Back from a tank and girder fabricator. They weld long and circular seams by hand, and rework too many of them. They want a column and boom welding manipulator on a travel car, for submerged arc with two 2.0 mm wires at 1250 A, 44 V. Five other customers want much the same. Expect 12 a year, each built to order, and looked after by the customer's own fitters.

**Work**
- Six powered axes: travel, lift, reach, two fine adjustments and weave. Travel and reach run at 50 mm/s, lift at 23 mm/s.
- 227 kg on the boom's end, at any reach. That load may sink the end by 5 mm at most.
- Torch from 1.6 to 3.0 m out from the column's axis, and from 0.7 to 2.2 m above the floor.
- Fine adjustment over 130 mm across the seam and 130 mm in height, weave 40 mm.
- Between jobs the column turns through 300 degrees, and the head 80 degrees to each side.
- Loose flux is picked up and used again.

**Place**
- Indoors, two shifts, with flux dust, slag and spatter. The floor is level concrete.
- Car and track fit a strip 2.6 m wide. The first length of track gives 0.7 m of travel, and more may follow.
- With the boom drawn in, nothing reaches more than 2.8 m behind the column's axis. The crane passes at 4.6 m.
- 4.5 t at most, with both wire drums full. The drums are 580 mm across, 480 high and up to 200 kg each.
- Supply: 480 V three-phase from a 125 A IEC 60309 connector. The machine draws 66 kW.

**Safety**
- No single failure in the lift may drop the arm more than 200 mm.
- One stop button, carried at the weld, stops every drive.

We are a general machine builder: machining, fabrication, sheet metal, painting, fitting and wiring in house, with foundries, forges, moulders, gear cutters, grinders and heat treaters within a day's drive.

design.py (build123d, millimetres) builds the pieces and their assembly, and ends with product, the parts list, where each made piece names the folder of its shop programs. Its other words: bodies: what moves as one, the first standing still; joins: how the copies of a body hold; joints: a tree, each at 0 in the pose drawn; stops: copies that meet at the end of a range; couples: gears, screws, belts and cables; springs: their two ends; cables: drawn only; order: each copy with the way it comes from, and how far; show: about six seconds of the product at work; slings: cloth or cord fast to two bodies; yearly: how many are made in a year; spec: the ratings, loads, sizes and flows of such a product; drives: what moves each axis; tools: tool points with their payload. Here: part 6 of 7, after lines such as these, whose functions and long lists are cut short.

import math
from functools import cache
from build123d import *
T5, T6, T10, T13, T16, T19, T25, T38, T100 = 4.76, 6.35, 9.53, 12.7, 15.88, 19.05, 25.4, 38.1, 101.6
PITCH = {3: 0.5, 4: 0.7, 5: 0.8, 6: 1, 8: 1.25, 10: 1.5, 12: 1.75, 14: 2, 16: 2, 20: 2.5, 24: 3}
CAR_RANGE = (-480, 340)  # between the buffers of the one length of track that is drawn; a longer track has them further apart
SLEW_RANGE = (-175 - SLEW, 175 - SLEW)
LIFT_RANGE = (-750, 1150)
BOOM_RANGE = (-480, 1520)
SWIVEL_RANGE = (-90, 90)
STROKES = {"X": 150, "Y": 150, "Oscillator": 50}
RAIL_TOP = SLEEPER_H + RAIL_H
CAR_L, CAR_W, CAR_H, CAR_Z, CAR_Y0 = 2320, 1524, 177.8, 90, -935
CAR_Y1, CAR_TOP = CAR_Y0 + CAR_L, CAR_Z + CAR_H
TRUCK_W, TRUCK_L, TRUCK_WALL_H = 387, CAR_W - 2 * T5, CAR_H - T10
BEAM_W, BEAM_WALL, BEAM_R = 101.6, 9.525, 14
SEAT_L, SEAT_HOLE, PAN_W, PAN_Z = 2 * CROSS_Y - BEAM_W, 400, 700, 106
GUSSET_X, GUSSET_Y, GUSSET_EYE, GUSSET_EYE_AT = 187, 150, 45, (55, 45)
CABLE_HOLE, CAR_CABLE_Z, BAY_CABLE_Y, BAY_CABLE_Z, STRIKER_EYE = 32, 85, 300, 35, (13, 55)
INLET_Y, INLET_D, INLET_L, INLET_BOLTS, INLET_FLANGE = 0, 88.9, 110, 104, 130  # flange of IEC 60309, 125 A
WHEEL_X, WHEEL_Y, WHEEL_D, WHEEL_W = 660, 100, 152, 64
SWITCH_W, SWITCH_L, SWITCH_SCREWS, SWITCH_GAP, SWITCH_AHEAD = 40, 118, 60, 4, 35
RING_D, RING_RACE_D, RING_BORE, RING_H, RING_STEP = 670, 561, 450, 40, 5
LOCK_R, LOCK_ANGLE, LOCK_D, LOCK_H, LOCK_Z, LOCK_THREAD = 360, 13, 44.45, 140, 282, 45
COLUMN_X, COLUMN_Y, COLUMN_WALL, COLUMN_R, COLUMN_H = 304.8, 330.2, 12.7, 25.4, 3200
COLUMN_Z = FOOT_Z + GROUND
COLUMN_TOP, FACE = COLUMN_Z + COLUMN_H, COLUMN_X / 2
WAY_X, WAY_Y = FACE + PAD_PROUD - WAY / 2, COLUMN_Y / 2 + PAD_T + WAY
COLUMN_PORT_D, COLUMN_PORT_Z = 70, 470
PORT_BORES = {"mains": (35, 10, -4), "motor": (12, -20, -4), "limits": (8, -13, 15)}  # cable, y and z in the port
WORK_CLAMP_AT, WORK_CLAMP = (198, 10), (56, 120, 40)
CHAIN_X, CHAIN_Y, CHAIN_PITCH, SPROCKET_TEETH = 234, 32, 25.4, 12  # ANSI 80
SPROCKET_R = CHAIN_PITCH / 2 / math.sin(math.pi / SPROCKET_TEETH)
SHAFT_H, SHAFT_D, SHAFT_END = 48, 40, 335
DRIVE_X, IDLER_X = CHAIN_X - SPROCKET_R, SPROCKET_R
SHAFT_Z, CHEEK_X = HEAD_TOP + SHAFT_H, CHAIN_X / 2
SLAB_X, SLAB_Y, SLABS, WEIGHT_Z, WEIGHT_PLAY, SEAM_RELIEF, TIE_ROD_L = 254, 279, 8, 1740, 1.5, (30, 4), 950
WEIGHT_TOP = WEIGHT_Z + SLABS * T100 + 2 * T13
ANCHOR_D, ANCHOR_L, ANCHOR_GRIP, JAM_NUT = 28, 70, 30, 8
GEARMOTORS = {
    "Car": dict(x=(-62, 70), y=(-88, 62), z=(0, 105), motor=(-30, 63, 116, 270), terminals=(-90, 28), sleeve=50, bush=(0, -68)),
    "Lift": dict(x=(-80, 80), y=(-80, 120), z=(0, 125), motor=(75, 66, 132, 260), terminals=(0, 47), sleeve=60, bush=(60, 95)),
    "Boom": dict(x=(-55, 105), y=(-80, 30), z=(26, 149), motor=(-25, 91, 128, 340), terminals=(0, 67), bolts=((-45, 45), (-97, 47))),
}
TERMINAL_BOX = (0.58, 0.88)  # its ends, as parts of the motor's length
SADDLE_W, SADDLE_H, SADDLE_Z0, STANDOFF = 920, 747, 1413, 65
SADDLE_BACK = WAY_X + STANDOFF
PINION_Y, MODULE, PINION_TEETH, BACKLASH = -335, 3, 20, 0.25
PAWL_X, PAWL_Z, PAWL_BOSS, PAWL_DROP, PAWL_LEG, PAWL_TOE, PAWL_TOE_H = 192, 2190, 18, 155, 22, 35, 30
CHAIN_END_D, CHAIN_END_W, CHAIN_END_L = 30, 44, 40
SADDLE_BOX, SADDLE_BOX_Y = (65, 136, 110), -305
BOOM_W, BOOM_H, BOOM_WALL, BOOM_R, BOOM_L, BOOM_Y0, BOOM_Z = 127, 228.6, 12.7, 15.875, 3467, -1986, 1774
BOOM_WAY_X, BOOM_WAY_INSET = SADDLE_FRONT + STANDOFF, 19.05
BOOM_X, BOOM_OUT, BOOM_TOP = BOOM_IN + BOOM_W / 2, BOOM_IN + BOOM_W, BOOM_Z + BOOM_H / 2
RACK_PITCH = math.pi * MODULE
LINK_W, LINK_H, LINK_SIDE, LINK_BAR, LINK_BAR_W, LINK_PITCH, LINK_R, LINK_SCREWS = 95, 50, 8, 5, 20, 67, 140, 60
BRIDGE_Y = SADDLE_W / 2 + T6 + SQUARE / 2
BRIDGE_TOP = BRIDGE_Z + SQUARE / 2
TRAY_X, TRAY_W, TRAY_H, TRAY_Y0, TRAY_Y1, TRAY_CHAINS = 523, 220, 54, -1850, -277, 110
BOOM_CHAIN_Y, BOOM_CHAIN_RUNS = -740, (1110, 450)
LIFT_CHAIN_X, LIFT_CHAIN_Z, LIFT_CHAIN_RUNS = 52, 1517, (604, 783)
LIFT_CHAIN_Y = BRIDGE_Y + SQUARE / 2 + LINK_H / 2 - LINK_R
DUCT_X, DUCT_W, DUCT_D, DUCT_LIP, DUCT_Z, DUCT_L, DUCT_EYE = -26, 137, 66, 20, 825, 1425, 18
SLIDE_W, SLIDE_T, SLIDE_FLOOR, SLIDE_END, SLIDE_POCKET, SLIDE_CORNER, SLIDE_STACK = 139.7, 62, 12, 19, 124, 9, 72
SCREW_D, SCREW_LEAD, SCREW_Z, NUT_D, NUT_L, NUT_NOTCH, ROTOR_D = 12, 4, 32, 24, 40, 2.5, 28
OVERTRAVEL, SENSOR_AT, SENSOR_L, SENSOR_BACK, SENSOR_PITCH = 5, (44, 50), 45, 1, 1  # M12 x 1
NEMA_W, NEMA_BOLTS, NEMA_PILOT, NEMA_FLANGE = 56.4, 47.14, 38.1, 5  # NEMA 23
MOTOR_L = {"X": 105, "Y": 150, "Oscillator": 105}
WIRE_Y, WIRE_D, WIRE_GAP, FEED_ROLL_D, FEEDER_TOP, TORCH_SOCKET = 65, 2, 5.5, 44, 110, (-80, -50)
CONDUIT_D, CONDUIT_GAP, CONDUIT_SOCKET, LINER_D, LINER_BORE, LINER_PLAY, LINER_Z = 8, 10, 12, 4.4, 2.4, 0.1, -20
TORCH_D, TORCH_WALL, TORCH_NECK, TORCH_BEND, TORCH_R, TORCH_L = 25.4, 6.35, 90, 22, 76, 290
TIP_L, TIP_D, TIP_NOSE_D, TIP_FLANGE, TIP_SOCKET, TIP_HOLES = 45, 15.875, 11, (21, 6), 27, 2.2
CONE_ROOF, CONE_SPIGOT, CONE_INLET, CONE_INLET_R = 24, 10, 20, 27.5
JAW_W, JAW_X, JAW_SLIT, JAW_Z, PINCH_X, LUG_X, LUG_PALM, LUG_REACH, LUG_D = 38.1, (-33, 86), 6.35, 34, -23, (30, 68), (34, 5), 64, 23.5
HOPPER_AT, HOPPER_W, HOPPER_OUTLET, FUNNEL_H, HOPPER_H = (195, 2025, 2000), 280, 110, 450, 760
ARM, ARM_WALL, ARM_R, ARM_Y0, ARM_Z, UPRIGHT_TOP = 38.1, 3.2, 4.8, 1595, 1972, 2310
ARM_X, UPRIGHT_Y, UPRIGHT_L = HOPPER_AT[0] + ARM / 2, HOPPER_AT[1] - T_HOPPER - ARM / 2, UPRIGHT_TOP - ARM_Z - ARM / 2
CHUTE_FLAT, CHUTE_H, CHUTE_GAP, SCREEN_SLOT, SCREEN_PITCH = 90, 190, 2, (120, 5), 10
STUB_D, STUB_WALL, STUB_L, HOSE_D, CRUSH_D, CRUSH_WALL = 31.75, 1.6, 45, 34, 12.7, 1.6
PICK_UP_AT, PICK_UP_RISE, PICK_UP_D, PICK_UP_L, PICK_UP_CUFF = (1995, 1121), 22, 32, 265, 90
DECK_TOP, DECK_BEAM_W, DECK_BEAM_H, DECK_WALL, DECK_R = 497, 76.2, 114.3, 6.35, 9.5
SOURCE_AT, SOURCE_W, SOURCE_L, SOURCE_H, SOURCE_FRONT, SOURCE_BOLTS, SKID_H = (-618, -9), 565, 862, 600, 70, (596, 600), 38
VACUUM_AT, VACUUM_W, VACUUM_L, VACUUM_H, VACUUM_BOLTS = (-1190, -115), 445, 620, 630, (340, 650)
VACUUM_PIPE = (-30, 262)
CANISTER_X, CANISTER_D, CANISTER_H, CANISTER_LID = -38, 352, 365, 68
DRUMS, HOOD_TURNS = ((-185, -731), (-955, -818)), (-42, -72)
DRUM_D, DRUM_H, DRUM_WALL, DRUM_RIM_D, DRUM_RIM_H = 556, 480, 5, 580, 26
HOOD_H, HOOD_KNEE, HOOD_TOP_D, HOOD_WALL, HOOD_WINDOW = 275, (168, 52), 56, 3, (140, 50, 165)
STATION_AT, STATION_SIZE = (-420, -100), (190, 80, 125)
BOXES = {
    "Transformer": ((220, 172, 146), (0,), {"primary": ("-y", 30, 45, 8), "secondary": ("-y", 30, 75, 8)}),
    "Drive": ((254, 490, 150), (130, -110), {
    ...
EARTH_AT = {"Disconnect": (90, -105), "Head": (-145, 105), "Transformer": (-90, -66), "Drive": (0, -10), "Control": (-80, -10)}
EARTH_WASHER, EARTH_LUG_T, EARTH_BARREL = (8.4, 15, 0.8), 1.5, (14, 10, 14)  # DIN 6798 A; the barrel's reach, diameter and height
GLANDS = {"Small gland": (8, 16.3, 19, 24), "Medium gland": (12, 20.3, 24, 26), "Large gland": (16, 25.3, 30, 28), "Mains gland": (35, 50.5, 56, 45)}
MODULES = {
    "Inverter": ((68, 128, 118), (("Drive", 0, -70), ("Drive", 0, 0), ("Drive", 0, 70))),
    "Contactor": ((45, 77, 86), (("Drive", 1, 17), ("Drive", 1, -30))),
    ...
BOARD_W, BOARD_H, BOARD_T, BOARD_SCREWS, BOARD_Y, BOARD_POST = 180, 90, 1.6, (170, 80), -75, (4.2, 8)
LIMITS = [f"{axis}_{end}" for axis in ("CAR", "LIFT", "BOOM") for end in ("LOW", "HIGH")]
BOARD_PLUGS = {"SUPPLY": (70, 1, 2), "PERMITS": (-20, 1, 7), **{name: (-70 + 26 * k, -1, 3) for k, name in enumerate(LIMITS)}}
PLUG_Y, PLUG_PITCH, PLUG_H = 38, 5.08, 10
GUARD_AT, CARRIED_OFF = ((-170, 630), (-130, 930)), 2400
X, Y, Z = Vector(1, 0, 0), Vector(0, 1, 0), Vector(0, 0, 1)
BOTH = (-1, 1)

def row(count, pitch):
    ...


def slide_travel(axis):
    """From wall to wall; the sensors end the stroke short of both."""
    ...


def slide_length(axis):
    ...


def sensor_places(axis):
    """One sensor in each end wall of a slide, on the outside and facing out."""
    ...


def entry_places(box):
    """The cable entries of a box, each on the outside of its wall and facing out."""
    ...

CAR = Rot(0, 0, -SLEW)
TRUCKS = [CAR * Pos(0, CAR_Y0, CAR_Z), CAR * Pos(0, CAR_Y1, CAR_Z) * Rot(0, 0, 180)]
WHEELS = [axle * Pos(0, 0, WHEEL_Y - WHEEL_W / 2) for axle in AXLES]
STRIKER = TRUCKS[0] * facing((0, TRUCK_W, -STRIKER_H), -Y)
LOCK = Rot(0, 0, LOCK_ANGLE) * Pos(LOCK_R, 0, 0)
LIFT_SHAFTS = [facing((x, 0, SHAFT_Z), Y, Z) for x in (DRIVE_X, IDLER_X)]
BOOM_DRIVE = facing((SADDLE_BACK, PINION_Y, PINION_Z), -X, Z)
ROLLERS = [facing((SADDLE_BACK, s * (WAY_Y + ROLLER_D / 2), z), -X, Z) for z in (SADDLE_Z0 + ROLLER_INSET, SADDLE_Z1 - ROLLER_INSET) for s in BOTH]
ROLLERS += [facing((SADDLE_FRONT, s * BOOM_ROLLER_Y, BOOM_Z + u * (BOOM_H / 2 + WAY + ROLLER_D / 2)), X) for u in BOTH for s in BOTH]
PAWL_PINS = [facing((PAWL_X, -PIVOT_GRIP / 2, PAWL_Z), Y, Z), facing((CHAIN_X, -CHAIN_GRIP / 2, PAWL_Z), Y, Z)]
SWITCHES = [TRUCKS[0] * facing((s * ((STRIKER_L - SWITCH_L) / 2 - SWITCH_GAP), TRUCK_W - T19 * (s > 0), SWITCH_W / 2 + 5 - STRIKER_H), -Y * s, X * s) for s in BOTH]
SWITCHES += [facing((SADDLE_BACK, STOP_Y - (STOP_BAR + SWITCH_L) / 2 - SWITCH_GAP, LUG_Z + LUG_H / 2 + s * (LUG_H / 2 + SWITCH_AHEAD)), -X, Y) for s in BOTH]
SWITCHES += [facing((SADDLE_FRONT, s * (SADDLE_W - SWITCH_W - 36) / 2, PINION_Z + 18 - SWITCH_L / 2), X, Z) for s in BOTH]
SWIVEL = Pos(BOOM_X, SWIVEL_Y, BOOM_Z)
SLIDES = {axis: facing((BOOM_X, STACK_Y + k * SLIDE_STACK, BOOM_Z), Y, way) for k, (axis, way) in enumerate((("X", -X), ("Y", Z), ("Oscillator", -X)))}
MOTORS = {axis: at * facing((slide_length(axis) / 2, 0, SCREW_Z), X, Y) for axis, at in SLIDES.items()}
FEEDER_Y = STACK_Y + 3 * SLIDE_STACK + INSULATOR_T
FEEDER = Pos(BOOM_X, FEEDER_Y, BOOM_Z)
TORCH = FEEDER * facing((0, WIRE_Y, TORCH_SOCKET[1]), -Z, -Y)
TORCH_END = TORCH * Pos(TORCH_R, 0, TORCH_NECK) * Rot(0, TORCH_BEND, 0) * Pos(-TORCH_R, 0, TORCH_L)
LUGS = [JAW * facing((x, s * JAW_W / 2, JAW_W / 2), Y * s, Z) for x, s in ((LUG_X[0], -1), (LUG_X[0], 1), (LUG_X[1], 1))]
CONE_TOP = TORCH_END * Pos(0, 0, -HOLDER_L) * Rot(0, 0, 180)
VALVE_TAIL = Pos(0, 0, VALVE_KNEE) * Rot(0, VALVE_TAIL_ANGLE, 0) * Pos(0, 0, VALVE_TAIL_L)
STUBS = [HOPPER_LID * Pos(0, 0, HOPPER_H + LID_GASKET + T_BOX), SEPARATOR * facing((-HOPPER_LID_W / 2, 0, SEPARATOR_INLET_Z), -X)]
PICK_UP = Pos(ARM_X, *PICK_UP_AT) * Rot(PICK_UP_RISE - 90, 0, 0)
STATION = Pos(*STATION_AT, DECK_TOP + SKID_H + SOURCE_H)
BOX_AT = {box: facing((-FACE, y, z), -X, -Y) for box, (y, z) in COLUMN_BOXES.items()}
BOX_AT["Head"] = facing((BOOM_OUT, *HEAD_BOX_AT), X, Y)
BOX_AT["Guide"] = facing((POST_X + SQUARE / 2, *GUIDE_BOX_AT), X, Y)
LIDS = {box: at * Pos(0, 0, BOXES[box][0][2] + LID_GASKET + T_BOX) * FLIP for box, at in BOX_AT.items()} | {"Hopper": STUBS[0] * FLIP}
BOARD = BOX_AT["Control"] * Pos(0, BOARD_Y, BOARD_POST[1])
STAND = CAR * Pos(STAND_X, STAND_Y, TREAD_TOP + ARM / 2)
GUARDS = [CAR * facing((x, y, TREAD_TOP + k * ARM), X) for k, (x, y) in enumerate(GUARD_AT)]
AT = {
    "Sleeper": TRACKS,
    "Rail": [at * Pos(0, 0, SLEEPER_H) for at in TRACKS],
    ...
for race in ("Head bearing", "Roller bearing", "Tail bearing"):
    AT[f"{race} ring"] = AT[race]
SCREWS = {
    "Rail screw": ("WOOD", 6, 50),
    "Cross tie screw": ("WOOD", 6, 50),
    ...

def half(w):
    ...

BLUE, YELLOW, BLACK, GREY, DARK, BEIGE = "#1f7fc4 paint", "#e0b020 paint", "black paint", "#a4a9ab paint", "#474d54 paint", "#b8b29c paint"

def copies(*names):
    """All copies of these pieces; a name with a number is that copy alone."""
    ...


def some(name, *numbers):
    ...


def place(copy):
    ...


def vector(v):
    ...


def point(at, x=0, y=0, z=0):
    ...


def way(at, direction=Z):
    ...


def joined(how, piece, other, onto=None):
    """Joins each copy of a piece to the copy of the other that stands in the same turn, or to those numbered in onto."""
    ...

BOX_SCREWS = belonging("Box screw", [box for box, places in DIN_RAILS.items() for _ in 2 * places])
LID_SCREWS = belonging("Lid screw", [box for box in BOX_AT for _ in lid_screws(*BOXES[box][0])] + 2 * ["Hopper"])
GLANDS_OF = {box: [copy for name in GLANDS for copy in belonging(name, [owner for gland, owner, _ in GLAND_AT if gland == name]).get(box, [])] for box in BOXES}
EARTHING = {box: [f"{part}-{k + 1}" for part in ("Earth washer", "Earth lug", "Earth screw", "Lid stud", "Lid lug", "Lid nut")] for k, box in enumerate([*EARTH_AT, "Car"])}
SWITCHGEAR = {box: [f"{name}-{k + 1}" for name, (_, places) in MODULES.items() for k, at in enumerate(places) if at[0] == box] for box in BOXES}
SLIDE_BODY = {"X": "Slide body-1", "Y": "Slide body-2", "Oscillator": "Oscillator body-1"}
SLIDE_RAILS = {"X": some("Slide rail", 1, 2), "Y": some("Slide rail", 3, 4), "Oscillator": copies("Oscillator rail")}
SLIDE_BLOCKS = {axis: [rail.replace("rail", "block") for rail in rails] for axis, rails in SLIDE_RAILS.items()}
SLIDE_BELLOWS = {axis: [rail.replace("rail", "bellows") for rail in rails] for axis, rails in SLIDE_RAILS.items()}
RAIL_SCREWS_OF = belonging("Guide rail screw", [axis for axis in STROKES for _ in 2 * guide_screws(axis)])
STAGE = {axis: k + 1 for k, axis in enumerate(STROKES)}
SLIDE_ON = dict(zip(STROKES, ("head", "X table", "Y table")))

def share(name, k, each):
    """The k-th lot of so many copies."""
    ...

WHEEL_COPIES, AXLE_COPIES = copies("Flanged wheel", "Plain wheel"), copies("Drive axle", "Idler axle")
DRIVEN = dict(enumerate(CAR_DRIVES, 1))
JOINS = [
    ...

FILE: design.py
    ["Upright plug-1", "Hopper upright-1", "press"], ["Upright plug-2", "Hopper arm-1", "press"], *joined("press", "Dump valve", "Separator floor"), *joined("rests", "Slag screen", "Chute"),
    *[[gland, f"{box} box-1", "snap"] for box, glands in GLANDS_OF.items() for gland in glands if not gland.startswith("Mains")],
    *[[f"{name}-{k + 1}", f"{box} rail-{rail + 1}", "snap"] for name, (_, places) in MODULES.items() for k, (box, rail, _) in enumerate(places)],
    *joined("press", "Board post", "Control box"), *joined("snap", "Vent hood", "Drive box"), *joined("snap", "Box plug", "Drive box"),
    *joined("rests", "Wire drum", "Platform"), *joined("rests", "Wire coil", "Wire drum"),
    *joined("rests", "Drum hood", "Wire drum"),  # the drum's upper hoop bands the hood on
    *joined("rests", "Button station", "Power source"), *joined("rests", "Work clamp", "Column foot"),
]


def joint(name, kind, on, at, axis=Z, moves=None, **more):
    return {"name": name, "type": kind, "on": on, "moves": moves or name, "at": point(at), "axis": way(at, axis), **more}


PAWL_SWING = math.degrees(math.asin((SADDLE_BACK - PAWL_TOE - FACE) / PAWL_DROP))
UNLOCK = 180

JOINTS = [
    joint("car", "slide", "track", CAR * Pos(0, 0, RAIL_TOP), X, range=CAR_RANGE, lifts_off=True),
    *[joint(f"wheel {k + 1}", "hinge", "car", at) for k, at in enumerate(WHEELS)],
    joint("slew", "hinge", "car", Pos(0, 0, CAR_TOP + RING_H / 2), moves="column", range=SLEW_RANGE, holds_by=["Lock screw-1", "Floor plate-1"], after={"lock": UNLOCK}),
    joint("lock", "screw", "column", LOCK * Pos(0, 0, LOCK_Z + LOCK_H), pitch=PITCH[20], range=(0, 60 * 360), comes_out=True),
    joint("lift", "slide", "column", Pos(WAY_X, 0, BOOM_Z), moves="saddle", range=LIFT_RANGE),
    joint("drive shaft", "hinge", "column", LIFT_SHAFTS[0]),
    joint("idler shaft", "hinge", "column", LIFT_SHAFTS[1]),
    joint("counterweight", "slide", "column", Pos(0, 0, WEIGHT_TOP), range=(-LIFT_RANGE[1], -LIFT_RANGE[0])),
    joint("pawl", "hinge", "saddle", PAWL_PINS[0], range=(0, PAWL_SWING), holds_by="load"),
    *[joint(f"chain end {k + 1}", "hinge", "pawl", at, slack=True) for k, at in enumerate(AT["Chain end"])],
    *[joint(f"roller {k + 1}", "hinge", "saddle", at * Pos(0, 0, STANDOFF)) for k, at in enumerate(ROLLERS)],
    joint("boom", "slide", "saddle", Pos(BOOM_WAY_X, 0, BOOM_Z), Y, range=BOOM_RANGE),
    joint("pinion", "hinge", "saddle", BOOM_DRIVE),
    joint("swivel", "hinge", "boom", SWIVEL, moves="head", range=SWIVEL_RANGE, holds_by=["Swivel clamp-1", "Upper yoke arm-1"], after={"clamp": UNLOCK}),
    joint("clamp", "screw", "boom", AT["Swivel clamp"][0], pitch=PITCH[12], range=(0, 11 * 360), comes_out=True),
    *[joint(axis, "slide", on, SLIDES[axis] * Pos(0, 0, SCREW_Z), X, moves=f"{axis} table", range=half(slide_travel(axis))) for axis, on in SLIDE_ON.items()],
    *[joint(f"{axis} screw", "hinge", on, MOTORS[axis]) for axis, on in SLIDE_ON.items()],
    joint("feed roll", "hinge", "Oscillator table", AT["Feed roll"][0]),
    joint("transport chain", "slide", "column", AT["Transport chain"][0], X, range=(0, 600), loose=True),
    *[joint(f"guard {k + 1}", "slide", "car", at, -Z, range=(0, CARRIED_OFF), loose=True) for k, at in enumerate(GUARDS)],
    joint("stand", "slide", "car", STAND, -X, range=(0, CARRIED_OFF), loose=True),
]


def stops(name, span, low, high):
    return [{"joint": name, "at": at, "between": pair} for at, pair in zip(span, (low, high))]

STOPS = [
    *stops("car", CAR_RANGE, ["Striker-1", "Buffer-1"], ["Striker-1", "Buffer-2"]),
    *stops("slew", SLEW_RANGE, *2 * [["Lock post-1", "Slew stop-1"]]),
    *stops("lift", LIFT_RANGE, ["Stop lug-1", "Lower stop-1"], ["Stop lug-1", "Upper stop-1"]),
    *stops("pawl", (0, PAWL_SWING), ["Pawl-1", "Saddle plate-1"], ["Pawl-1", "Column-1"]),
    *stops("boom", BOOM_RANGE, ["Dog-2", "Boom stop-1"], ["Dog-1", "Boom stop-1"]),
    *stops("swivel", SWIVEL_RANGE, *2 * [["Upper yoke arm-1", "Swivel clamp-1"]]),
    *[stop for axis, k in STAGE.items() for stop in stops(axis, half(slide_travel(axis)), *2 * [[f"Table-{k}", SLIDE_BODY[axis]]])],
]

SPROCKET_TURN = 360 / (SPROCKET_TEETH * CHAIN_PITCH)
COUPLES = [
    *[{"follows": f"wheel {k + 1}", "drive": "car", "between": [wheel, f"Rail-{k // 2 + 1}"], "friction": True} for k, wheel in enumerate(WHEEL_COPIES)],
    {"follows": "drive shaft", "drive": "lift", "ratio": -SPROCKET_TURN, "cable": True},
    {"follows": "idler shaft", "drive": "lift", "ratio": -SPROCKET_TURN, "cable": True},
    {"follows": "counterweight", "drive": "lift", "ratio": -1, "cable": True},
    *[{"follows": f"roller {k}", "drive": "lift", "between": [f"Roller-{k}", f"Column way-{2 - k % 2}"], "friction": True} for k in range(1, 5)],
    *[{"follows": f"roller {k}", "drive": "boom", "between": [f"Roller-{k}", f"Boom way-{(k - 3) // 2}"], "friction": True} for k in range(5, 9)],
    {"follows": "pinion", "drive": "boom", "ratio": 360 / (PINION_TEETH * RACK_PITCH), "between": ["Pinion-1", "Rack-1"]},
    *[{"follows": f"{axis} screw", "drive": axis, "ratio": -360 / SCREW_LEAD, "between": [f"{axis} screw-1", f"{axis} nut-1"], "unit": True} for axis in STROKES],
]


def cable(d, finish, *route):
    """A cable along a route of corners, which are rounded. A name is the body that carries the corners after it; HANGING and TIED say how wide they are rounded."""
    stations, body, reach = [], None, TIED
    for item in route:
        if isinstance(item, str):
            body = item
        elif isinstance(item, int):
            reach = item
        else:
            stations.append((body, Vector(item), reach * d))
    legs = [b[1] - a[1] for a, b in zip(stations, stations[1:])]
    through = [(stations[0][0], stations[0][1], legs[0])]
    for k, (body, corner, reach) in enumerate(stations[1:-1]):
        before, after = legs[k], legs[k + 1]
        cut = min(reach, before.length * (0.5 if k else 0.98), after.length * (0.5 if k < len(legs) - 2 else 0.98))
        through += [(body, corner - before.normalized() * cut, before), (body, corner + after.normalized() * cut, after)]
    through.append((stations[-1][0], stations[-1][1], legs[-1]))
    kept = [through[0], *[b for a, b in zip(through, through[1:-1]) if min((b[1] - near[1]).length for near in (a, through[-1])) > d / 2], through[-1]]
    return {"d": d, "finish": finish, "through": [[body, [round(c, 1) for c in at], vector(along.normalized())] for body, at, along in kept]}


TIED, HANGING = 4, 60


def entry(box, name, *outs):
    """Points on the axis of a box's cable entry, so far outside its wall."""
    at = dict(zip(BOXES[box][2], entry_places(box)))[name]
    return [point(BOX_AT[box] * at, z=out) for out in outs]


def module_size(copy):
    return MODULES[copy.rsplit("-", 1)[0]][0]


def terminal(copy, side, *outs, along=0, deep=0):
    """Points above (1) or below (-1) the terminals of a piece of switchgear."""
    _, h, depth = module_size(copy)
    return [point(place(copy), along, side * (h / 2 + out), depth / 2 + deep) for out in outs]


def in_box(box, *points):
    return [point(BOX_AT[box], *at) for at in points]


def plug(name, *highs):
    """Points on a terminal block of the interlock board, and so high above the board."""
    x, edge, poles = BOARD_PLUGS[name]
    return [point(BOARD, x - edge * (poles - 1) * PLUG_PITCH / 2, edge * PLUG_Y, high) for high in (BOARD_T + PLUG_H, *highs)]


def jumpers(body, side, *chain):
    """Loops of wire between the terminals of neighbours on a rail."""
    loops = []
    for one, other in zip(chain, chain[1:]):
        toward = math.copysign(1, (place(one).inverse() * place(other)).position.X)
        ends = [terminal(copy, side, 0, 24, along=s * toward * module_size(copy)[0] / 4) for copy, s in ((one, 1), (other, -1))]
        loops.append(cable(4, RUBBER, body, HANGING, *ends[0], *ends[1][::-1]))
    return loops


def up_the_column(duct_x, chain_x, out=0):
    """Up the duct, over into a lift cable chain and through it, so far outside its middle line, to the top of the bridge."""
    duct_y, top, low = COLUMN_Y / 2 + DUCT_D / 2, LIFT_CHAIN_Z + LIFT_CHAIN_RUNS[1] + 110 + out, LIFT_CHAIN_Z - LINK_R - out
    inner, outer = LIFT_CHAIN_Y - LINK_R - out, CHAIN_OUT + out
    below = [(duct_x, duct_y, DUCT_Z - 60), (duct_x, duct_y, top)] if duct_x is not None else []
    return ["column", *below, (chain_x, inner, top), "saddle", (chain_x, inner, LIFT_CHAIN_Z + LINK_R), HANGING, (chain_x, inner, low), (chain_x, outer, low), TIED]


def along_the_boom(lift_x, boom_x, high, aside, layer=0):
    """In an arch so high onto the bridge, along it in a layer of the bundle, through a boom cable chain and off the end of the tray."""
    upper, y, lying = BRIDGE_TOP + LINK_H / 2, BRIDGE_Y + aside, BRIDGE_TOP + LEAD_D / 2 + 1 + layer
    return [3, (lift_x, CHAIN_OUT, BRIDGE_TOP + high), (lift_x + 220, y, lying), (boom_x, y, lying), (boom_x, y - 200, upper), (boom_x, BOOM_CHAIN_Y + LINK_R, upper), HANGING,
            (boom_x, BOOM_CHAIN_Y - LINK_R, upper), (boom_x, BOOM_CHAIN_Y - LINK_R, upper - 2 * LINK_R), (boom_x, BOOM_CHAIN_Y + LINK_R, upper - 2 * LINK_R), TIED,
            "boom", (boom_x, TRAY_Y1 + 70, upper - 2 * LINK_R), HANGING]


def from_the_source(stud_x):
    """From under the front of the power source, down in a loop."""
    return ["column", (stud_x, SOURCE_AT[1] + SOURCE_L / 2, DECK_TOP + SKID_H + 30), (stud_x, 530, DECK_TOP + SKID_H + 30), HANGING, (stud_x + 30, 510, 360)]


def lift_chain(y):
    """One row of link plates, from the pawl over both sprockets to the counterweight."""
    drive, idler = ("drive shaft", "idler shaft") if abs(y) < CHAIN_Y else ("column", "column")
    top, anchor = SHAFT_Z + SPROCKET_R, AT["Chain anchor"][0].position.Z + ANCHOR_L
    return {"d": 9, "finish": "blackened steel", "through": [
        ["saddle", [CHAIN_X, y, PAWL_Z + CHAIN_END_L], [0, 0, 1]], ["column", [CHAIN_X, y, SHAFT_Z], [0, 0, 1]], [drive, [DRIVE_X, y, top], [-1, 0, 0]],
        [idler, [IDLER_X, y, top], [-1, 0, 0]], ["column", [0, y, SHAFT_Z], [0, 0, -1]], ["counterweight", [0, y, anchor], [0, 0, -1]]]}


def to_the_head(name, driver, drop, sag, *end):
    """From a driver in the head box, in two loops under the boom, to the head."""
    d, x = BOXES["Head"][2][name][3], entry("Head", name, 0)[0][0]
    return cable(d, RUBBER, "boom", *terminal(driver, -1, 0, drop), *entry("Head", name, -15, 80), HANGING, (x, 800, sag), (430, 1200, sag), (420, 1400, 1620), "head", (430, 1560, sag - 40), (440, 1720, sag), *end)


def motor_lead(axis, *outs, aside=0):
    return [point(MOTORS[axis], aside, -NEMA_W / 2 - out, MOTOR_L[axis] - 20) for out in outs]


def sensor_leads(axis, body):
    """From the two sensors of a slide, along its side, to the plug of its motor."""
    tail, side = SENSOR_BACK - SLIDE_END + SENSOR_L, SLIDE_W / 2 + 10
    far, near = ([point(SLIDES[axis] * at, z=tail + out) for out in (0, 18)] for at in sensor_places(axis))
    round_the_end = [point(SLIDES[axis], s * (slide_length(axis) / 2 + tail + 18), side, SCREW_Z) for s in BOTH]
    return [cable(4, RUBBER, body, *far, *round_the_end, *motor_lead(axis, 20, aside=side), *motor_lead(axis, 20, 0, aside=8)),
            cable(4, RUBBER, body, *near, *motor_lead(axis, 14, aside=SENSOR_AT[0]), *motor_lead(axis, 14, 0, aside=14))]


def switch_lead(k, *outs):
    return [point(SWITCHES[k], -SWITCH_L / 2 - out, 0, SWITCH_W / 2) for out in outs]


def through_the_ring(name, high):
    """In at the column's port, down its middle, once round over the cable pan for the slew, and through the cross beam."""
    _, y, z = PORT_BORES[name]
    turn = [point(CAR, *at, CAR_Z + CAR_CABLE_Z + high) for at in ((150, 170), (-150, 170), (-150, -200), (0, -200))]
    return [(-240, y, COLUMN_PORT_Z + z), (2 * high, y, COLUMN_PORT_Z + z), (2 * high, y, CAR_Z + CAR_CABLE_Z + high), HANGING, (150, y, CAR_Z + CAR_CABLE_Z + high), "car", *turn[:3], TIED, turn[3]]


def car_terminals(s, aside):
    """At the terminal box of a car motor, in line with the holes of the bay ribs."""
    box = GEARMOTORS["Car"]
    return point(TRUCK, s * (WHEEL_X - box["x"][1] - TERMINAL_BOX[1] * box["motor"][3]), BAY_CABLE_Y + aside, BAY_CABLE_Z - 4)


def barrel(lug, *outs):
    reach, _, high = EARTH_BARREL
    return [point(place(lug), reach, 0, high + out) for out in outs]


def earth(body, d, owner, *route):
    return cable(d, EARTH, body, *route, *barrel(EARTHING[owner][1], 4 * d, 0))


def lid_strap(box, body, slack):
    """Earths a lid, with a loop that lets it come off."""
    lug, lid_lug = EARTHING[box][1::3]
    return cable(4, EARTH, body, *barrel(lug, 0, 14), HANGING, *in_box(box, slack), *barrel(lid_lug, 14, 0))


def wire_run(k, y):
    """Bare through the feeder, and in its liner to the arc."""
    knee = TORCH_NECK + (TORCH_R + y) * math.tan(math.radians(TORCH_BEND / 2))
    return cable(WIRE_D, "copper", "Oscillator table", feeder_inlet(k, -CONDUIT_SOCKET), feeder_inlet(k, -18), point(FEEDER, 0, WIRE_Y + y, FEEDER_TOP - 30),
                 7, point(TORCH, -y, 0, knee), point(TORCH_END, -y, 0, TIP_L + 25))


def feeder_inlet(k, above):
    return point(FEEDER, 0, WIRE_Y + row(2, CONDUIT_GAP)[k], FEEDER_TOP + above)


RUBBER, LEAD, HOSE, CONDUIT, EARTH = "black rubber", "#55524c plastic", "#4c4a47 plastic", "#2f7fd6 plastic", "#8fb82a plastic"
TRUCK, INLET = TRUCKS[0], AT["Mains inlet"][0]
VACUUM_TOP, SOURCE_TOP = DECK_TOP + SKID_H + VACUUM_H, DECK_TOP + SKID_H + SOURCE_H
MAINS_D, MAINS_Y, MAINS_Z = PORT_BORES["mains"]
MAINS_LOOP_Z, CHAIN_OUT, LEAD_D = PAN_Z + T5 + MAINS_D / 2 + 1, LIFT_CHAIN_Y + LINK_R, 23
# Three turns of the pendant's 8 m of cable
PENDANT_COIL = [(-640 + 190 * i, 150 + 190 * j, SOURCE_TOP + 7 + 3 * k) for k, (i, j) in enumerate(3 * [(1, 1), (-1, 1), (-1, -1), (1, -1)])][:-1]
# The sense lead hangs to the column's foot, where 1.5 m of slack lie for the strokes of lift and boom
SENSE_COIL = [(40 + 150 * i, -315 + 90 * j, 430 - 8 * k) for k, (i, j) in enumerate(2 * [(1, -1), (-1, -1), (-1, 1), (1, 1)])]
SENSE_DROP = [*entry("Head", "sense", 50), HANGING, (524, 110, 1628), (510, 90, 1400), "column", (520, 110, 900), (450, 0, 540), (290, -100, 430), *SENSE_COIL,
              (290, -150, 372), (290, WORK_CLAMP_AT[1] + 10, 372), (WORK_CLAMP_AT[0] + WORK_CLAMP[0] / 2, WORK_CLAMP_AT[1] + 10, 370)]

# Supply rails
#   480 V 3-phase, 125 A, in 4 x 35 mm2: mains inlet > slewing ring > lower terminals of the main switch; from its upper ones the power source (66 kW) and the breaker (16 A) in the drive box
#   Earth: inlet > car; mains cable > disconnect box and column; each box with mains in it, and its lid; the saddle by the boom motor's cable, the boom by the head box
#   480 V, 16 A, behind both contactors: inverters 1 to 3 (2.2 A each) > lift motor (1.6 A), boom motor (0.9 A), two car motors (0.7 A each); the vacuum (4 A, own starter)
#     Each brake hangs on its inverter's relay and each encoder on its input, by cores of the motor's cable; the three inverters lose 60 W, through the walls and the vent hood
#   115 V, 6.5 A, from the transformer: control supply, and behind the contactors' fourth poles the head supply
#   24 V, 5 A, from the control supply: safety relay > both contactor coils; controller; pendant; interlock board (J1) > six limit switches (J3 to J8)
#   48 V, 10 A, from the head supply: weld controller > six slide sensors; slide drivers 1 to 3 (5.6 A peak) > X, Y and oscillator motors with their encoders and the Y brake;
#     feed driver (8 A) > feeder, tachometer, flux valve (24 V)
#   44 V, 1250 A, from the power source: three electrode leads to the torch's current clamp and three work leads to the work clamp, each 150 mm2 at 417 A, 105 deg C; none passes a bearing
# Control
#   The pendant's selector, knob and buttons go to the controller. Its bus runs the three inverters, the power source's remote and the weld controller
#   The weld controller homes the slides on their sensors, makes the weave, holds the arc voltage, and sequences flux, wire and arc; between seams the vacuum pauses, and the separator dumps
#   The stop button opens both channels of the safety relay: both contactors drop, all drives, the vacuum and the power source's remote lose power, and the brakes close
#     They close again only on the reset button, and only if both mirror contacts have shut
#   Each limit switch has its own relay, and takes away the permit (J2) for its own direction alone, so that the axis backs off
#     The car's see the buffers, the lift's the two stops, the boom's the two ends of the rack, each before its hard stop
CABLES = [
    *[lift_chain(s * CHAIN_Y + y) for s in BOTH for y in (-12, 12)],
    # Mains, and the feeds from the main switch
    cable(MAINS_D, RUBBER, "car", point(INLET, z=-INLET_L), point(INLET, z=-2.4 * INLET_L), HANGING, *[point(CAR, x, y, MAINS_LOOP_Z) for x, y in ((-290, -290), (290, -290), (290, 290), (-230, 290), (-230, MAINS_Y))], 3,
          "column", (0, MAINS_Y, MAINS_LOOP_Z), (0, MAINS_Y, COLUMN_PORT_Z + MAINS_Z), (-280, MAINS_Y, COLUMN_PORT_Z + MAINS_Z), (-275, 0, 670), *entry("Disconnect", "mains", 130), *terminal("Main switch-1", -1, 0, along=-15)),
    *[cable(11, RUBBER, "column", *in_box("Disconnect", (-68, -100, 49 + deep), (-68, 122, 49 + deep)), *terminal("Main switch-1", 1, 37, 0, along=along, deep=deep)) for along, deep in zip(row(3, 35), row(3, 12))],
    cable(MAINS_D, RUBBER, "column", *entry("Disconnect", "source", -40, 170), (SOURCE_AT[0] + SOURCE_W / 2, 150, 755)),
    cable(12, RUBBER, "column", *terminal("Main switch-1", 1, 0, along=48), *entry("Disconnect", "feed", -15, 60), (-190, -130, 1330), (-187, -130, 1620), *entry("Drive", "feed", 40, -30), *terminal("Breaker-1", -1, 25, 0, along=15)),
    cable(8, RUBBER, "column", *terminal("Breaker-1", 1, 0, 50, along=15), *in_box("Drive", (115, 30, 45), (115, 212, 45)), *entry("Drive", "primary", -33), *terminal("Transformer-1", -1, 0, along=30, deep=-16.5)),
    cable(8, RUBBER, "column", *terminal("Transformer-1", -1, 0, along=30, deep=13.5), *entry("Drive", "secondary", -33), *in_box("Drive", (115, 212, 75), (115, -30, 75)), *terminal("Terminal strip-1", 1, 54, 0)),
    cable(8, RUBBER, "column", *terminal("Terminal strip-1", -1, 0, 74, along=15), *entry("Drive", "supply", -35), *terminal("Control supply-1", 1, 0, along=8, deep=-1.5)),
    # Breaker, the two contactors in series, and what hangs behind them
    *jumpers("column", 1, "Breaker-1", "Contactor-1"), *jumpers("column", -1, "Contactor-1", "Contactor-2", "Terminal strip-1"), *jumpers("column", 1, "Inverter-1", "Inverter-2", "Inverter-3"),
    cable(8, RUBBER, "column", *terminal("Contactor-2", 1, 0, 30, along=-12), *terminal("Inverter-1", -1, 50, 0, along=-20)),
    cable(16, GREY, "column", *terminal("Contactor-2", 1, 0, 80, along=10), *in_box("Drive", (107, 8, 113)), *entry("Drive", "vacuum", 40), (-270, -135, 1620), (-285, -150, 860), (-300, -465, 820), (-800, -490, 900),
          (-1060, -510, 900), (-1060, VACUUM_AT[1] - VACUUM_L / 2, 900)),
    cable(8, RUBBER, "column", *terminal("Terminal strip-1", -1, 0, 58), *entry("Drive", "remote", -51, 40), HANGING, (-227, -140, 1650), (-340, -140, 1500), (-460, 120, 1200), (-640, 470, 1200), TIED,
          (-680, 470, 990), (-680, SOURCE_AT[1] + SOURCE_L / 2 - 40, 990)),
    # Earth
    earth("car", 8, "Car", point(INLET, 19, 0, -INLET_L), point(INLET, 19, 0, -BEAM_W - 48)),
    earth("column", 8, "Disconnect", *terminal("Main switch-1", -1, 0, 60, along=30)),
    earth("column", 4, "Drive", *terminal("Terminal strip-1", 1, 0, 74, along=15)),
    earth("column", 4, "Transformer", *terminal("Transformer-1", -1, 0, 16, along=-50)),
    earth("column", 4, "Control", *terminal("Control supply-1", -1, 0, 15, deep=-25)),
    earth("boom", 4, "Head", *terminal("Head supply-1", 1, 0, 32, along=-13)),
    lid_strap("Disconnect", "column", (60, -125, 55)), lid_strap("Drive", "column", (-5, -10, 140)), lid_strap("Transformer", "column", (-95, 20, 70)),
    lid_strap("Control", "column", (-88, -30, 120)), lid_strap("Head", "boom", (-40, 130, 75)),
    # Pendant, safety relay, controller and interlock board
    cable(12, RUBBER, "column", *terminal("Safety relay-1", -1, 0, 60, deep=15), *entry("Control", "pendant", -35, 80), HANGING, (-400, -40, 1200), *PENDANT_COIL, point(STATION, -200, 0, 60), point(STATION, -STATION_SIZE[0] / 2, 0, 60)),
    *jumpers("column", -1, "Control supply-1", "Safety relay-1", "Controller-1"),
    cable(8, RUBBER, "column", *terminal("Safety relay-1", 1, 0, along=5, deep=-6), *terminal("Contactor-1", -1, 0, along=-3, deep=8)),
    cable(8, RUBBER, "column", *terminal("Controller-1", 1, 0, deep=6), *entry("Drive", "commands", -30), *in_box("Drive", (-45, -170, 112), (-45, -10, 112)), *terminal("Inverter-1", -1, 30, 0, along=25)),
    cable(6, RUBBER, "column", *terminal("Control supply-1", -1, 0, 42, along=13), *plug("SUPPLY")),
    cable(6, RUBBER, "column", *terminal("Controller-1", -1, 0, 47, along=10), *plug("PERMITS")),
    *[cable(4, RUBBER, "column", HANGING, *plug(one, 30), *plug(other, 30)[::-1]) for one, other in zip(LIMITS, LIMITS[1:]) if one != "CAR_HIGH"],
    # Motors of the long axes, each with the cores of its brake and encoder, and the limit switches
    cable(12, RUBBER, "column", *terminal("Inverter-1", 1, 0, deep=-2), *entry("Drive", "lift", 70), (-180, 185, 2330), (-120, 178, 2460), (-120, 178, 3400), (-85, 360, 3480), (-85, 360, SHAFT_Z + 33)),
    cable(12, RUBBER, "column", *terminal("Inverter-3", -1, 0, 36), *in_box("Drive", (-116, 30, 35), (-116, -160, 35)), *entry("Drive", "car", -40, 40), (-180, 135, 1620), (-180, 150, 900), (-186, 105, 800), (-186, 50, 670),
          (-235, -25, 570), *through_the_ring("motor", -6), point(TRUCK, 0, BAY_CABLE_Y, CAR_CABLE_Z - 6), point(TRUCK, 150, BAY_CABLE_Y + 7, BAY_CABLE_Z - 4), car_terminals(1, 7)),
    cable(12, RUBBER, "car", car_terminals(1, -7), car_terminals(-1, -7)),
    cable(12, RUBBER, "column", *terminal("Inverter-2", -1, 0, 52), *in_box("Drive", (-107, 14, 73)), *entry("Drive", "boom", 40), (-205, 140, 1630), (-150, 195, 1300), (-150, 198, 700), (-62, 198, 700),
          *up_the_column(-62, -25, 8), (-25, CHAIN_OUT + 8, 2190), (70, BRIDGE_Y - 4, 2175), (258, BRIDGE_Y - 4, 2160), (258, 390, 2160), (248, 330, 2040), (248, -490, 2040), (20, -490, 2130), (20, -402, 2130)),
    cable(8, RUBBER, "column", *plug("CAR_LOW", 37), *entry("Control", "car", -10, 60), (-165, 140, 1270), (-165, 150, 900), (-182, 92, 825), (-182, 35, 680), (-220, -15, 580), *through_the_ring("limits", 7),
          point(TRUCK, 0, TRUCK_W + 50, CAR_CABLE_Z + 7), point(TRUCK, 80, TRUCK_W + 50, 0), *switch_lead(0, 55, 0)),
    cable(6, RUBBER, "car", *switch_lead(0, 0, 35), *[point(STRIKER, x, STRIKER_EYE[1], z) for x, z in ((62, -20), (0, -20), (0, T19 + 20), (-62, T19 + 20))], *switch_lead(1, 35, 0)),
    cable(12, RUBBER, "column", *plug("LIFT_LOW", 82), *entry("Control", "saddle", -34, 60), (-200, 180, 1250), (-130, 185, 740), (-46, 190, 740),
          *up_the_column(-46, -25, -8), (-25, CHAIN_OUT - 8, 2175), (60, BRIDGE_Y - 15, 2168), (246, BRIDGE_Y - 15, 2168), (246, 420, 2175), (246, 350, 2020), (246, -490, 2020), (185, -490, 1900), (185, -490, SADDLE_Z0 - 55),
          (185, SADDLE_BOX_Y - SADDLE_BOX[1] / 2, SADDLE_Z0 - 55)),
    *[cable(6, RUBBER, "saddle", *switch_lead(k, 0, out), (*switch_lead(k, out)[0][:2], SADDLE_Z0)) for k, out in ((2, 95), (3, 110))],
    *[cable(6, RUBBER, "saddle", (SADDLE_BACK, SADDLE_BOX_Y + 30 * s, SADDLE_Z0 - 40), (243, SADDLE_BOX_Y + 30 * s, SADDLE_Z0 - 40), (243, s * 340, SADDLE_Z0 + 20), (243, s * 340, 1652), *switch_lead(k, 25, 0)) for k, s in ((4, -1), (5, 1))],
    # Supply and bus to the head box, and its drivers' leads
    cable(16, RUBBER, "column", *terminal("Terminal strip-1", -1, 0, 20, along=-15), *entry("Drive", "head", -25, 55), (-250, 140, 1640), (-175, 215, 1300), (-175, 215, 640), (-80, 205, 640),
          *up_the_column(-80, -45), *along_the_boom(-45, 552, 100, 10, 20), (552, 0, 1560), *entry("Head", "supply", 120), TIED, *terminal("Head supply-1", -1, 57.5, 0, deep=3.5)),
    *jumpers("boom", 1, *SWITCHGEAR["Head"]),
    to_the_head("X", "Slide driver-1", 71, 1380, "head", (200, 1560, 1560), *motor_lead("X", 60, 0)),
    to_the_head("Y", "Slide driver-2", 71, 1330, "X table", (600, 1778, 1700), (480, 1700, 2041), *motor_lead("Y", 60, 0)),
    to_the_head("Oscillator", "Slide driver-3", 71, 1420, "Y table", (170, 1790, 1500), *motor_lead("Oscillator", 60, 0)),
    *[lead for axis, body in SLIDE_ON.items() for lead in sensor_leads(axis, body)],
    to_the_head("feeder", "Feed driver-1", 36, 1250, "Oscillator table", (BOOM_X + 160, FEEDER_Y + 34, 1500), (BOOM_X + 160, FEEDER_Y + 34, BOOM_Z - 21)),
    cable(8, RUBBER, "boom", *terminal("Feed driver-1", -1, 0, 36, along=-15, deep=15), *entry("Head", "valve", -15, 80), HANGING, (470, 800, 1500), (430, 1300, 1500), "head", (560, 1500, 1960), (520, 2090, 1940),
          point(AT["Flux valve"][0], 90, 0, 20), point(AT["Flux valve"][0], 22, 0, 20)),
    *[cable(LEAD_D, LEAD, *from_the_source(-444 - 28 * k), (-102 - 24 * k, 400, 400), (26 - 24 * k, 215, 540), TIED, *up_the_column(26 - 24 * k, 78 - 26 * k), *along_the_boom(78 - 26 * k, 494 - 26 * k, 45 + 20 * k, 28 - 24 * k),
            (494 - 26 * k, 60, 1425), (494 - 26 * k, 420, 1355), (494 - 26 * k, 690, 1560), (450, 830, 1175 + 26 * k), (440, 1250, 1155 + 26 * k), (420, 1420, 1680), "head", (440, 1520, 1155 + 26 * k),
            "Oscillator table", (520 - 26 * k, 1740, 1200 + 26 * k), *[point(LUGS[lug], LUG_REACH + x, 0, LUG_D / 2) for x in (110, 0)]) for k, lug in enumerate((0, 2, 1))],
    *[cable(LEAD_D, RUBBER, *from_the_source(-410 + 28 * k), (-170, 320 - 25 * k, 367), (280 - 25 * k, 320 - 25 * k, 367), (280 - 25 * k, 130, 520 - 25 * k),
            *[(WORK_CLAMP_AT[0], WORK_CLAMP_AT[1] + 24 * k, COLUMN_Z + WORK_CLAMP[2] + z) for z in (140 - 25 * k, 0)]) for k in range(3)],
    # The arc voltage's sense lead, and the sleeve that keeps the spatter off it
    cable(8, RUBBER, "boom", *terminal("Weld controller-1", -1, 0, 30, deep=15), *entry("Head", "sense", -121), *SENSE_DROP),
    cable(30, RUBBER, "boom", *entry("Head", "sense", GLANDS["Small gland"][3]), *SENSE_DROP),
    # Vacuum, 0.1 bar: cabinet to canister, canister to separator, separator to pick-up nozzle. Flux falls from the open funnel through its valve to the cone
    cable(HOSE_D, HOSE, "column", (VACUUM_AT[0] + VACUUM_PIPE[0], VACUUM_AT[1] + VACUUM_PIPE[1], VACUUM_TOP + 130), (VACUUM_AT[0] + VACUUM_PIPE[0], VACUUM_AT[1] + VACUUM_PIPE[1], 1410), (VACUUM_AT[0] + CANISTER_X + 40, VACUUM_AT[1] + CANISTER_D / 2 - 4, 1410)),
    cable(HOSE_D, HOSE, "column", (VACUUM_AT[0] - 10, VACUUM_AT[1] + CANISTER_D / 2 - 2, 1480), HANGING, (-1200, 290, 1490), (-1280, 310, 1200), (-1120, 340, 1040), (-900, 380, 1180), (-420, 380, 1160), (-200, 290, 1380), (-125, 250, 1720), TIED,
          (-150, 230, 2200), (-200, 230, 2410), *up_the_column(None, -73), *along_the_boom(-73, 590, 135, 36, 28), (590, 100, 1440), (500, 700, 1480), (440, 1100, 1580), (110, 1250, 1560), "head", (90, 1900, 2150), (120, 2050, 2990),
          point(STUBS[0], z=230), point(STUBS[0], z=STUB_L)),
    cable(PICK_UP_D, HOSE, "head", point(STUBS[1], z=STUB_L), HANGING, point(STUBS[1], z=STUB_L + 130), (150, 1990, ARM_Z + ARM / 2), (160, 1400, ARM_Z + ARM / 2), (ARM_X, 1280, 1650), (ARM_X, 1300, 1250), (ARM_X, 1650, 1080),
          point(PICK_UP, z=-110), point(PICK_UP, z=PICK_UP_CUFF)),
    # The flux hose has slack for the strokes of all three slides
    cable(CONE_INLET, LEAD, "head", HANGING, *[point(AT["Flux valve"][0] * VALVE_TAIL, z=z) for z in (0, 50)], "Oscillator table", (520, 2050, 1620), point(CONE_TOP, CONE_INLET_R, 0, -100),
          point(CONE_TOP, CONE_INLET_R, 0, CONE_ROOF)),
    # The live wire runs in insulating conduit from each drum to its straightener, and on from there, high over the Y motor, into the feeder
    cable(12, CONDUIT, "column", (*DRUMS[0], DECK_TOP + DRUM_H + HOOD_H), HANGING, (*DRUMS[0], 1450), (100, -620, 1650), "saddle", (160, -520, 2250), (690, -100, 2330), (690, 480, 2350), (690, 770, 1880), (690, 420, 1420),
          (690, -30, 1650), (690, 60, 2200), "boom", *entry("Guide", "in 1", 200, 40, -35)),
    cable(12, CONDUIT, "column", (*DRUMS[1], DECK_TOP + DRUM_H + HOOD_H), HANGING, (*DRUMS[1], 1310), (-820, -800, 1310), (-700, -780, 1130), (-360, -640, 1150), (0, -570, 1480), "saddle", (150, -540, 2270), (710, -60, 2400),
          (710, 500, 2220), (710, 600, 1750), (710, 280, 1520), (710, 50, 1900), (690, 220, 2400), "boom", *entry("Guide", "in 2", 200, 40, -35)),
    *[cable(WIRE_D, "copper", "boom", *entry("Guide", f"in {k}", -35), *entry("Guide", f"out {k}", -35)) for k in (1, 2)],
    *[cable(CONDUIT_D, "black plastic", "boom", *entry("Guide", f"out {k + 1}", -35, 120), HANGING, "X table", feeder_inlet(k, 370 + 50 * k), "Oscillator table", TIED, feeder_inlet(k, 100), feeder_inlet(k, -CONDUIT_SOCKET)) for k in range(2)],
    *[wire_run(k, y) for k, y in enumerate(row(2, WIRE_GAP))],
]


def put(what, come=Z, travel=100, **more):
    names = what if isinstance(what, list) else [what]
    return [{"put": copies(*names), "from": vector(come), "travel": travel, **more}]


def first(*names):
    return [{"put": copies(*names)}]


def axial(what, travel, sense=1):
    """Puts each copy in along its own axis; those that point the same way go in one step."""
    steps = {}
    for copy in copies(*(what if isinstance(what, list) else [what])):
        steps.setdefault(tuple(way(place(copy), Z * sense)), []).append(copy)
    return [step for come, names in steps.items() for step in put(names, come, travel)]


def screw_in(*names):
    return [step for name in names for step in axial(name, SCREWS[copies(*(name if isinstance(name, list) else [name]))[0].rsplit("-", 1)[0]][2] + 2)]


def screw_in_past(names, aside):
    """Screws that are brought in from the side, and then driven."""
    return [{"put": [copy], "path": [way(place(copy), Z * (SCREWS[copy.rsplit("-", 1)[0]][2] + 35)), vector(aside)]} for copy in names]


def group(name, steps, come=Z, travel=100, **more):
    return [{"group": name, "steps": steps}, {"put": [f"@{name}"], "from": vector(come), "travel": travel, **more}]


def truck_steps(k):
    out = way(TRUCKS[k - 1], -Y)
    parts = ([f"Truck back-{k}"], [f"Truck floor-{k}"], share("Bay rib", k, 2), [f"Truck web-{k}"], share("Diaphragm", k, 2), [f"Truck side-{k}"])
    return [step for part in parts for step in put(part, out)] + put(f"Truck top-{k}")


def guard_steps(k):
    ends, roofs = share("Guard end", k, 4), share("Guard", k, 2)
    return first(ends[0]) + [step for copy in (roofs[0], ends[1], f"Guard step-{k}", ends[2], roofs[1], ends[3]) for step in put(copy, way(CAR, X), 20)]

def wheel_steps(k):
    """A gearmotor goes in and out through the end of its truck, and the axle through the truck's back."""
    inboard, keys = way(WHEELS[k - 1]), [f"Axle key-{k}"]
    steps = put([f"Side bearing-{k}", f"Side bearing ring-{k}"], -Z, 150) + axial(share("Side bearing bolt", k, 2), TRUCK_W + GUSSET_Y)
    steps += put([f"Web bearing-{k}", f"Web bearing ring-{k}"], -Z, 150) + screw_in(share("Web bearing bolt", k, 2))
    if k in DRIVEN:
        steps += axial(f"Torque bush-{k}", 2 * GUSSET_Y) + put([f"{DRIVEN[k]} gearmotor", f"{DRIVEN[k]} output"], way(WHEELS[k - 1], X), 460)
        keys += [f"Axle key-{k + 4}"]
    steps += put(WHEEL_COPIES[k - 1], -Z, 180)
    steps += group(f"axle {k}", first(AXLE_COPIES[k - 1]) + axial(keys, 10), inboard, TRUCK_W)
    return steps + screw_in([f"Wheel set screw-{k}"], some("Bearing set screw", k, k + 4)) + axial([f"Torque bolt-{k}"] * (k in DRIVEN), 2 * GUSSET_Y)


def roller_steps(k):
    at = ROLLERS[k - 1]
    steps = first(f"Roller-{k}") + put([f"Roller bearing-{k}", f"Roller bearing ring-{k}"], way(at), 45) + put(f"Roller pin-{k}", way(at, -Z), 45)
    return group(f"roller {k}", steps, way(at), 20) + put(f"Roller washer-{k}", way(at), 10) + screw_in([f"Roller bolt-{k}"])


def shaft_steps(k, shaft):
    keys = [f"Shaft key-{k}"]
    return first(shaft) + axial(keys, 10) + put(f"Twin sprocket-{k}", -Y, 150) + [
        step for n, come in ((2 * k - 1, -Y), (2 * k, Y)) for step in put([f"Head bearing-{n}", f"Head bearing ring-{n}"], come, SHAFT_END)]


def earth_steps(owner):
    washer, lug, screw = EARTHING[owner][:3]
    return axial(washer, 20) + axial(lug, 20) + screw_in(screw)


def lid_steps(box, *more):
    out = way(LIDS[box], -Z)
    return group(f"{box} lid".lower(), first(f"{box} lid") + put(f"{box} gasket", -Vector(out), 30) + list(more), out, 30)


def box_steps(box):
    out = way(BOX_AT[box])
    steps = group(f"{box} box".lower(), first(f"{box} box") + put("Board post", out, 160) * (box == "Control") + axial(GLANDS_OF[box], 14), out, 50)
    if box == "Guide":
        steps += put("Guide pad", out, 150) + put("Pad washer", out, 150) + screw_in("Guide box screw") + put("Wire guide", out, 150) + screw_in("Wire guide screw")
    else:
        steps += put(f"{box} rail", out, 160) + screw_in(BOX_SCREWS[box]) + put(SWITCHGEAR[box], out, 160)
    if box == "Control":
        steps += put("Interlock board", out, 160) + screw_in("Board screw")
    if box == "Disconnect":
        steps += axial("Gland nut", 14) + axial("Switch handle", 60)
    if box in EARTH_AT:
        stud, lug, nut = EARTHING[box][3:]
        steps += earth_steps(box) + lid_steps(box, *axial(stud, 14, -1), *axial(lug, 14), *axial(nut, 14))
    else:
        steps += lid_steps(box)
    if box == "Drive":
        steps += axial(["Vent hood", "Box plug", "Door clamp"], 12)
    return steps + screw_in(LID_SCREWS[box])


def slide_steps(axis):
    k, along = STAGE[axis], way(MOTORS[axis])
    rails = [step for pair in zip(SLIDE_RAILS[axis], SLIDE_BLOCKS[axis]) for step in put(list(pair), Y, 60)]
    steps = group(f"{axis} slide", first(SLIDE_BODY[axis]) + rails + screw_in(RAIL_SCREWS_OF[axis]), Y, 20) + screw_in(share("Stack screw", k, 4))
    steps += put(f"Table-{k}", Y, 60) + screw_in(share("Table screw", k, 8))
    steps += put([f"{axis} motor", f"{axis} screw", f"{axis} nut"], along, slide_length(axis)) + screw_in(share("Motor screw", k, 4), [f"Nut set screw-{k}"])
    steps += put([f"Tail bearing-{k}", f"Tail bearing ring-{k}"], way(MOTORS[axis], -Z), 20)
    return steps + axial(share("Slide sensor", k, 2), 20) + put(SLIDE_BELLOWS[axis], Y, 20)


CAR_STEPS = (
    first("Ring seat") + put("Cross beam", -Z, 200) + put("Cable pan", -Z, 50) + put(["Inlet beam", "Side beam"], -Z, 200) + truck_steps(1) + truck_steps(2)
    + put(share("Corner gusset", 1, 4), -Z) + put(share("Corner gusset", 2, 4)) + put("Floor plate") + put("Tread plate") + put("Slew stop")
    + put("Striker", -Z) + axial(share("Limit switch", 1, 2), 20) + screw_in(share("Switch screw", 1, 4)) + [step for k in range(1, 5) for step in wheel_steps(k)]
    + axial("Truck cap", 20) + screw_in("Cap screw") + axial("Mains inlet", INLET_L + 10) + screw_in("Inlet screw") + earth_steps("Car"))
COLUMN_STEPS = (
    first("Column foot") + put("Lock post", way(LOCK, X), 50) + put("Landing post") + put("Bumper", Z, 30) + put("Column", Z, 300)
    + put("Way pad", X) + put("Column way", X) + put(["Ladder block", "Lower stop"], X))
DECK_STEPS = (
    first("Deck mount") + put("Deck beam", -X) + put("Deck gusset") + put(["Outrigger", "Stub beam"], -Z, 150) + put("Deck floor") + put("Platform", Z, 150))
WEIGHT_STEPS = (
    first("Weight slab-1") + put("Weight guide-1") + [step for slab in copies("Weight slab")[1:] for step in put(slab)] + put("Weight guide-2") + put("Weight cap") + put("Tie rod", Z, TIE_ROD_L)
    + axial("Tie nut", 80) + put("Jam nut", Z, 50) + put("Chain anchor", Z, 40) + put("Weight eye", Z, 30))
SADDLE_STEPS = (
    first("Saddle plate") + put(["Saddle rib", "Stop lug", "Pawl lug"], -X) + put("Boom stop", X)
    + put("Pawl spring", -X, 60) + put("Pawl", -X, 80) + put("Pivot pin", -Y, 60) + put("Pin clip-1", -Z, 20)
    + put("Chain end", Z, 50) + put("Chain pin", -Y, 130) + put("Pin clip-2", -Z, 20) + [step for k in range(1, 9) for step in roller_steps(k)]
    + axial(some("Limit switch", 3, 4, 5, 6), 20) + screw_in(share("Switch screw", 2, 4), share("Switch screw", 3, 4)) + put("Saddle box", -X) + screw_in("Saddle box screw")
    + put("Pinion shroud", X, 50) + screw_in("Shroud screw"))
HEAD_STEPS = (
    first("Cheek-1") + group("drive shaft", shaft_steps(1, "Drive shaft"), Y, 30) + group("idler shaft", shaft_steps(2, "Idler shaft"), Y, 30) + put("Cheek-2", Y, SHAFT_END))
BOOM_STEPS = (
    first("Boom") + put("Boom way-1", -Z) + put("Boom way-2") + put("End plate-1", -Y) + put("End plate-2", Y)
    + put("Rack", -X) + screw_in("Rack screw") + put("Boom plug", X, 20))
YOKE_STEPS = (
    first("Yoke plate") + put(["Upper yoke arm", "Lower yoke arm"], -Y) + put("Hopper arm", Y, 120) + put("Hopper upright") + put("Crush sleeve", -Y, 50)
    + axial("Upright plug", 20))
HOPPER_STEPS = (
    first("Hopper back") + put("Hopper bar", Y) + put("Hopper side", -X) + put("Funnel plate-1", X) + put("Funnel plate-2", Y) + put("Hopper floor", -Z) + put("Spout", -Z)
    + group("separator", first("Separator floor") + put("Chute") + put("Hopper panel", X + Y) + put("Inlet panel", -X - Y) + put("Hose stub-2", -X)) + put("Hopper latch", -Y, 20)
    + put("Dump valve", Z, HOPPER_H - FUNNEL_H) + put("Slag screen", Z, CHUTE_H) + screw_in("Hopper screw") + put("Flux valve", -Z, 20))

ORDER = [
    *first("Sleeper"), *put("Rail"), *screw_in("Rail screw"),
    *[step for k in (1, 2) for step in group(f"cross tie {k}", first(f"Cross tie-{k}") + put(f"Buffer-{k}"))], *screw_in("Cross tie screw"),
    *group("car", CAR_STEPS, Z, 200),
    *put(["Outer race", "Inner race"]), *screw_in("Outer race bolt"),
    *group("column", COLUMN_STEPS), *screw_in("Inner race bolt", "Lock screw"),
    *group("deck", DECK_STEPS, -X), *screw_in("Deck bolt"), *axial("Port gland", 40),
    *group("counterweight", WEIGHT_STEPS, Z, COLUMN_TOP - WEIGHT_Z + 50),
    *group("saddle", SADDLE_STEPS, Z, COLUMN_TOP - SADDLE_Z0 + 150),
    *put("Upper stop", X), *screw_in("Upper stop screw"),
    *group("head plate", first("Head plate") + put("Motor mount") + put("Long chain", -Z, 20), Z, COLUMN_H), *screw_in("Head screw"),
    *group("chain shafts", HEAD_STEPS, Z, 150), *screw_in("Cheek screw"),
    *axial("Shaft key-3", 10), *axial("Torque bush-3", 30), *put(["Lift gearmotor", "Lift output"], Y, 150), *screw_in("Torque bolt-3"),
    *axial("Hatch cover", 20), *screw_in("Hatch screw"),
    *group("boom", BOOM_STEPS, Y, BOOM_L), *put("Dog", -X, 25), *screw_in("Dog screw", "Tail bolt"),
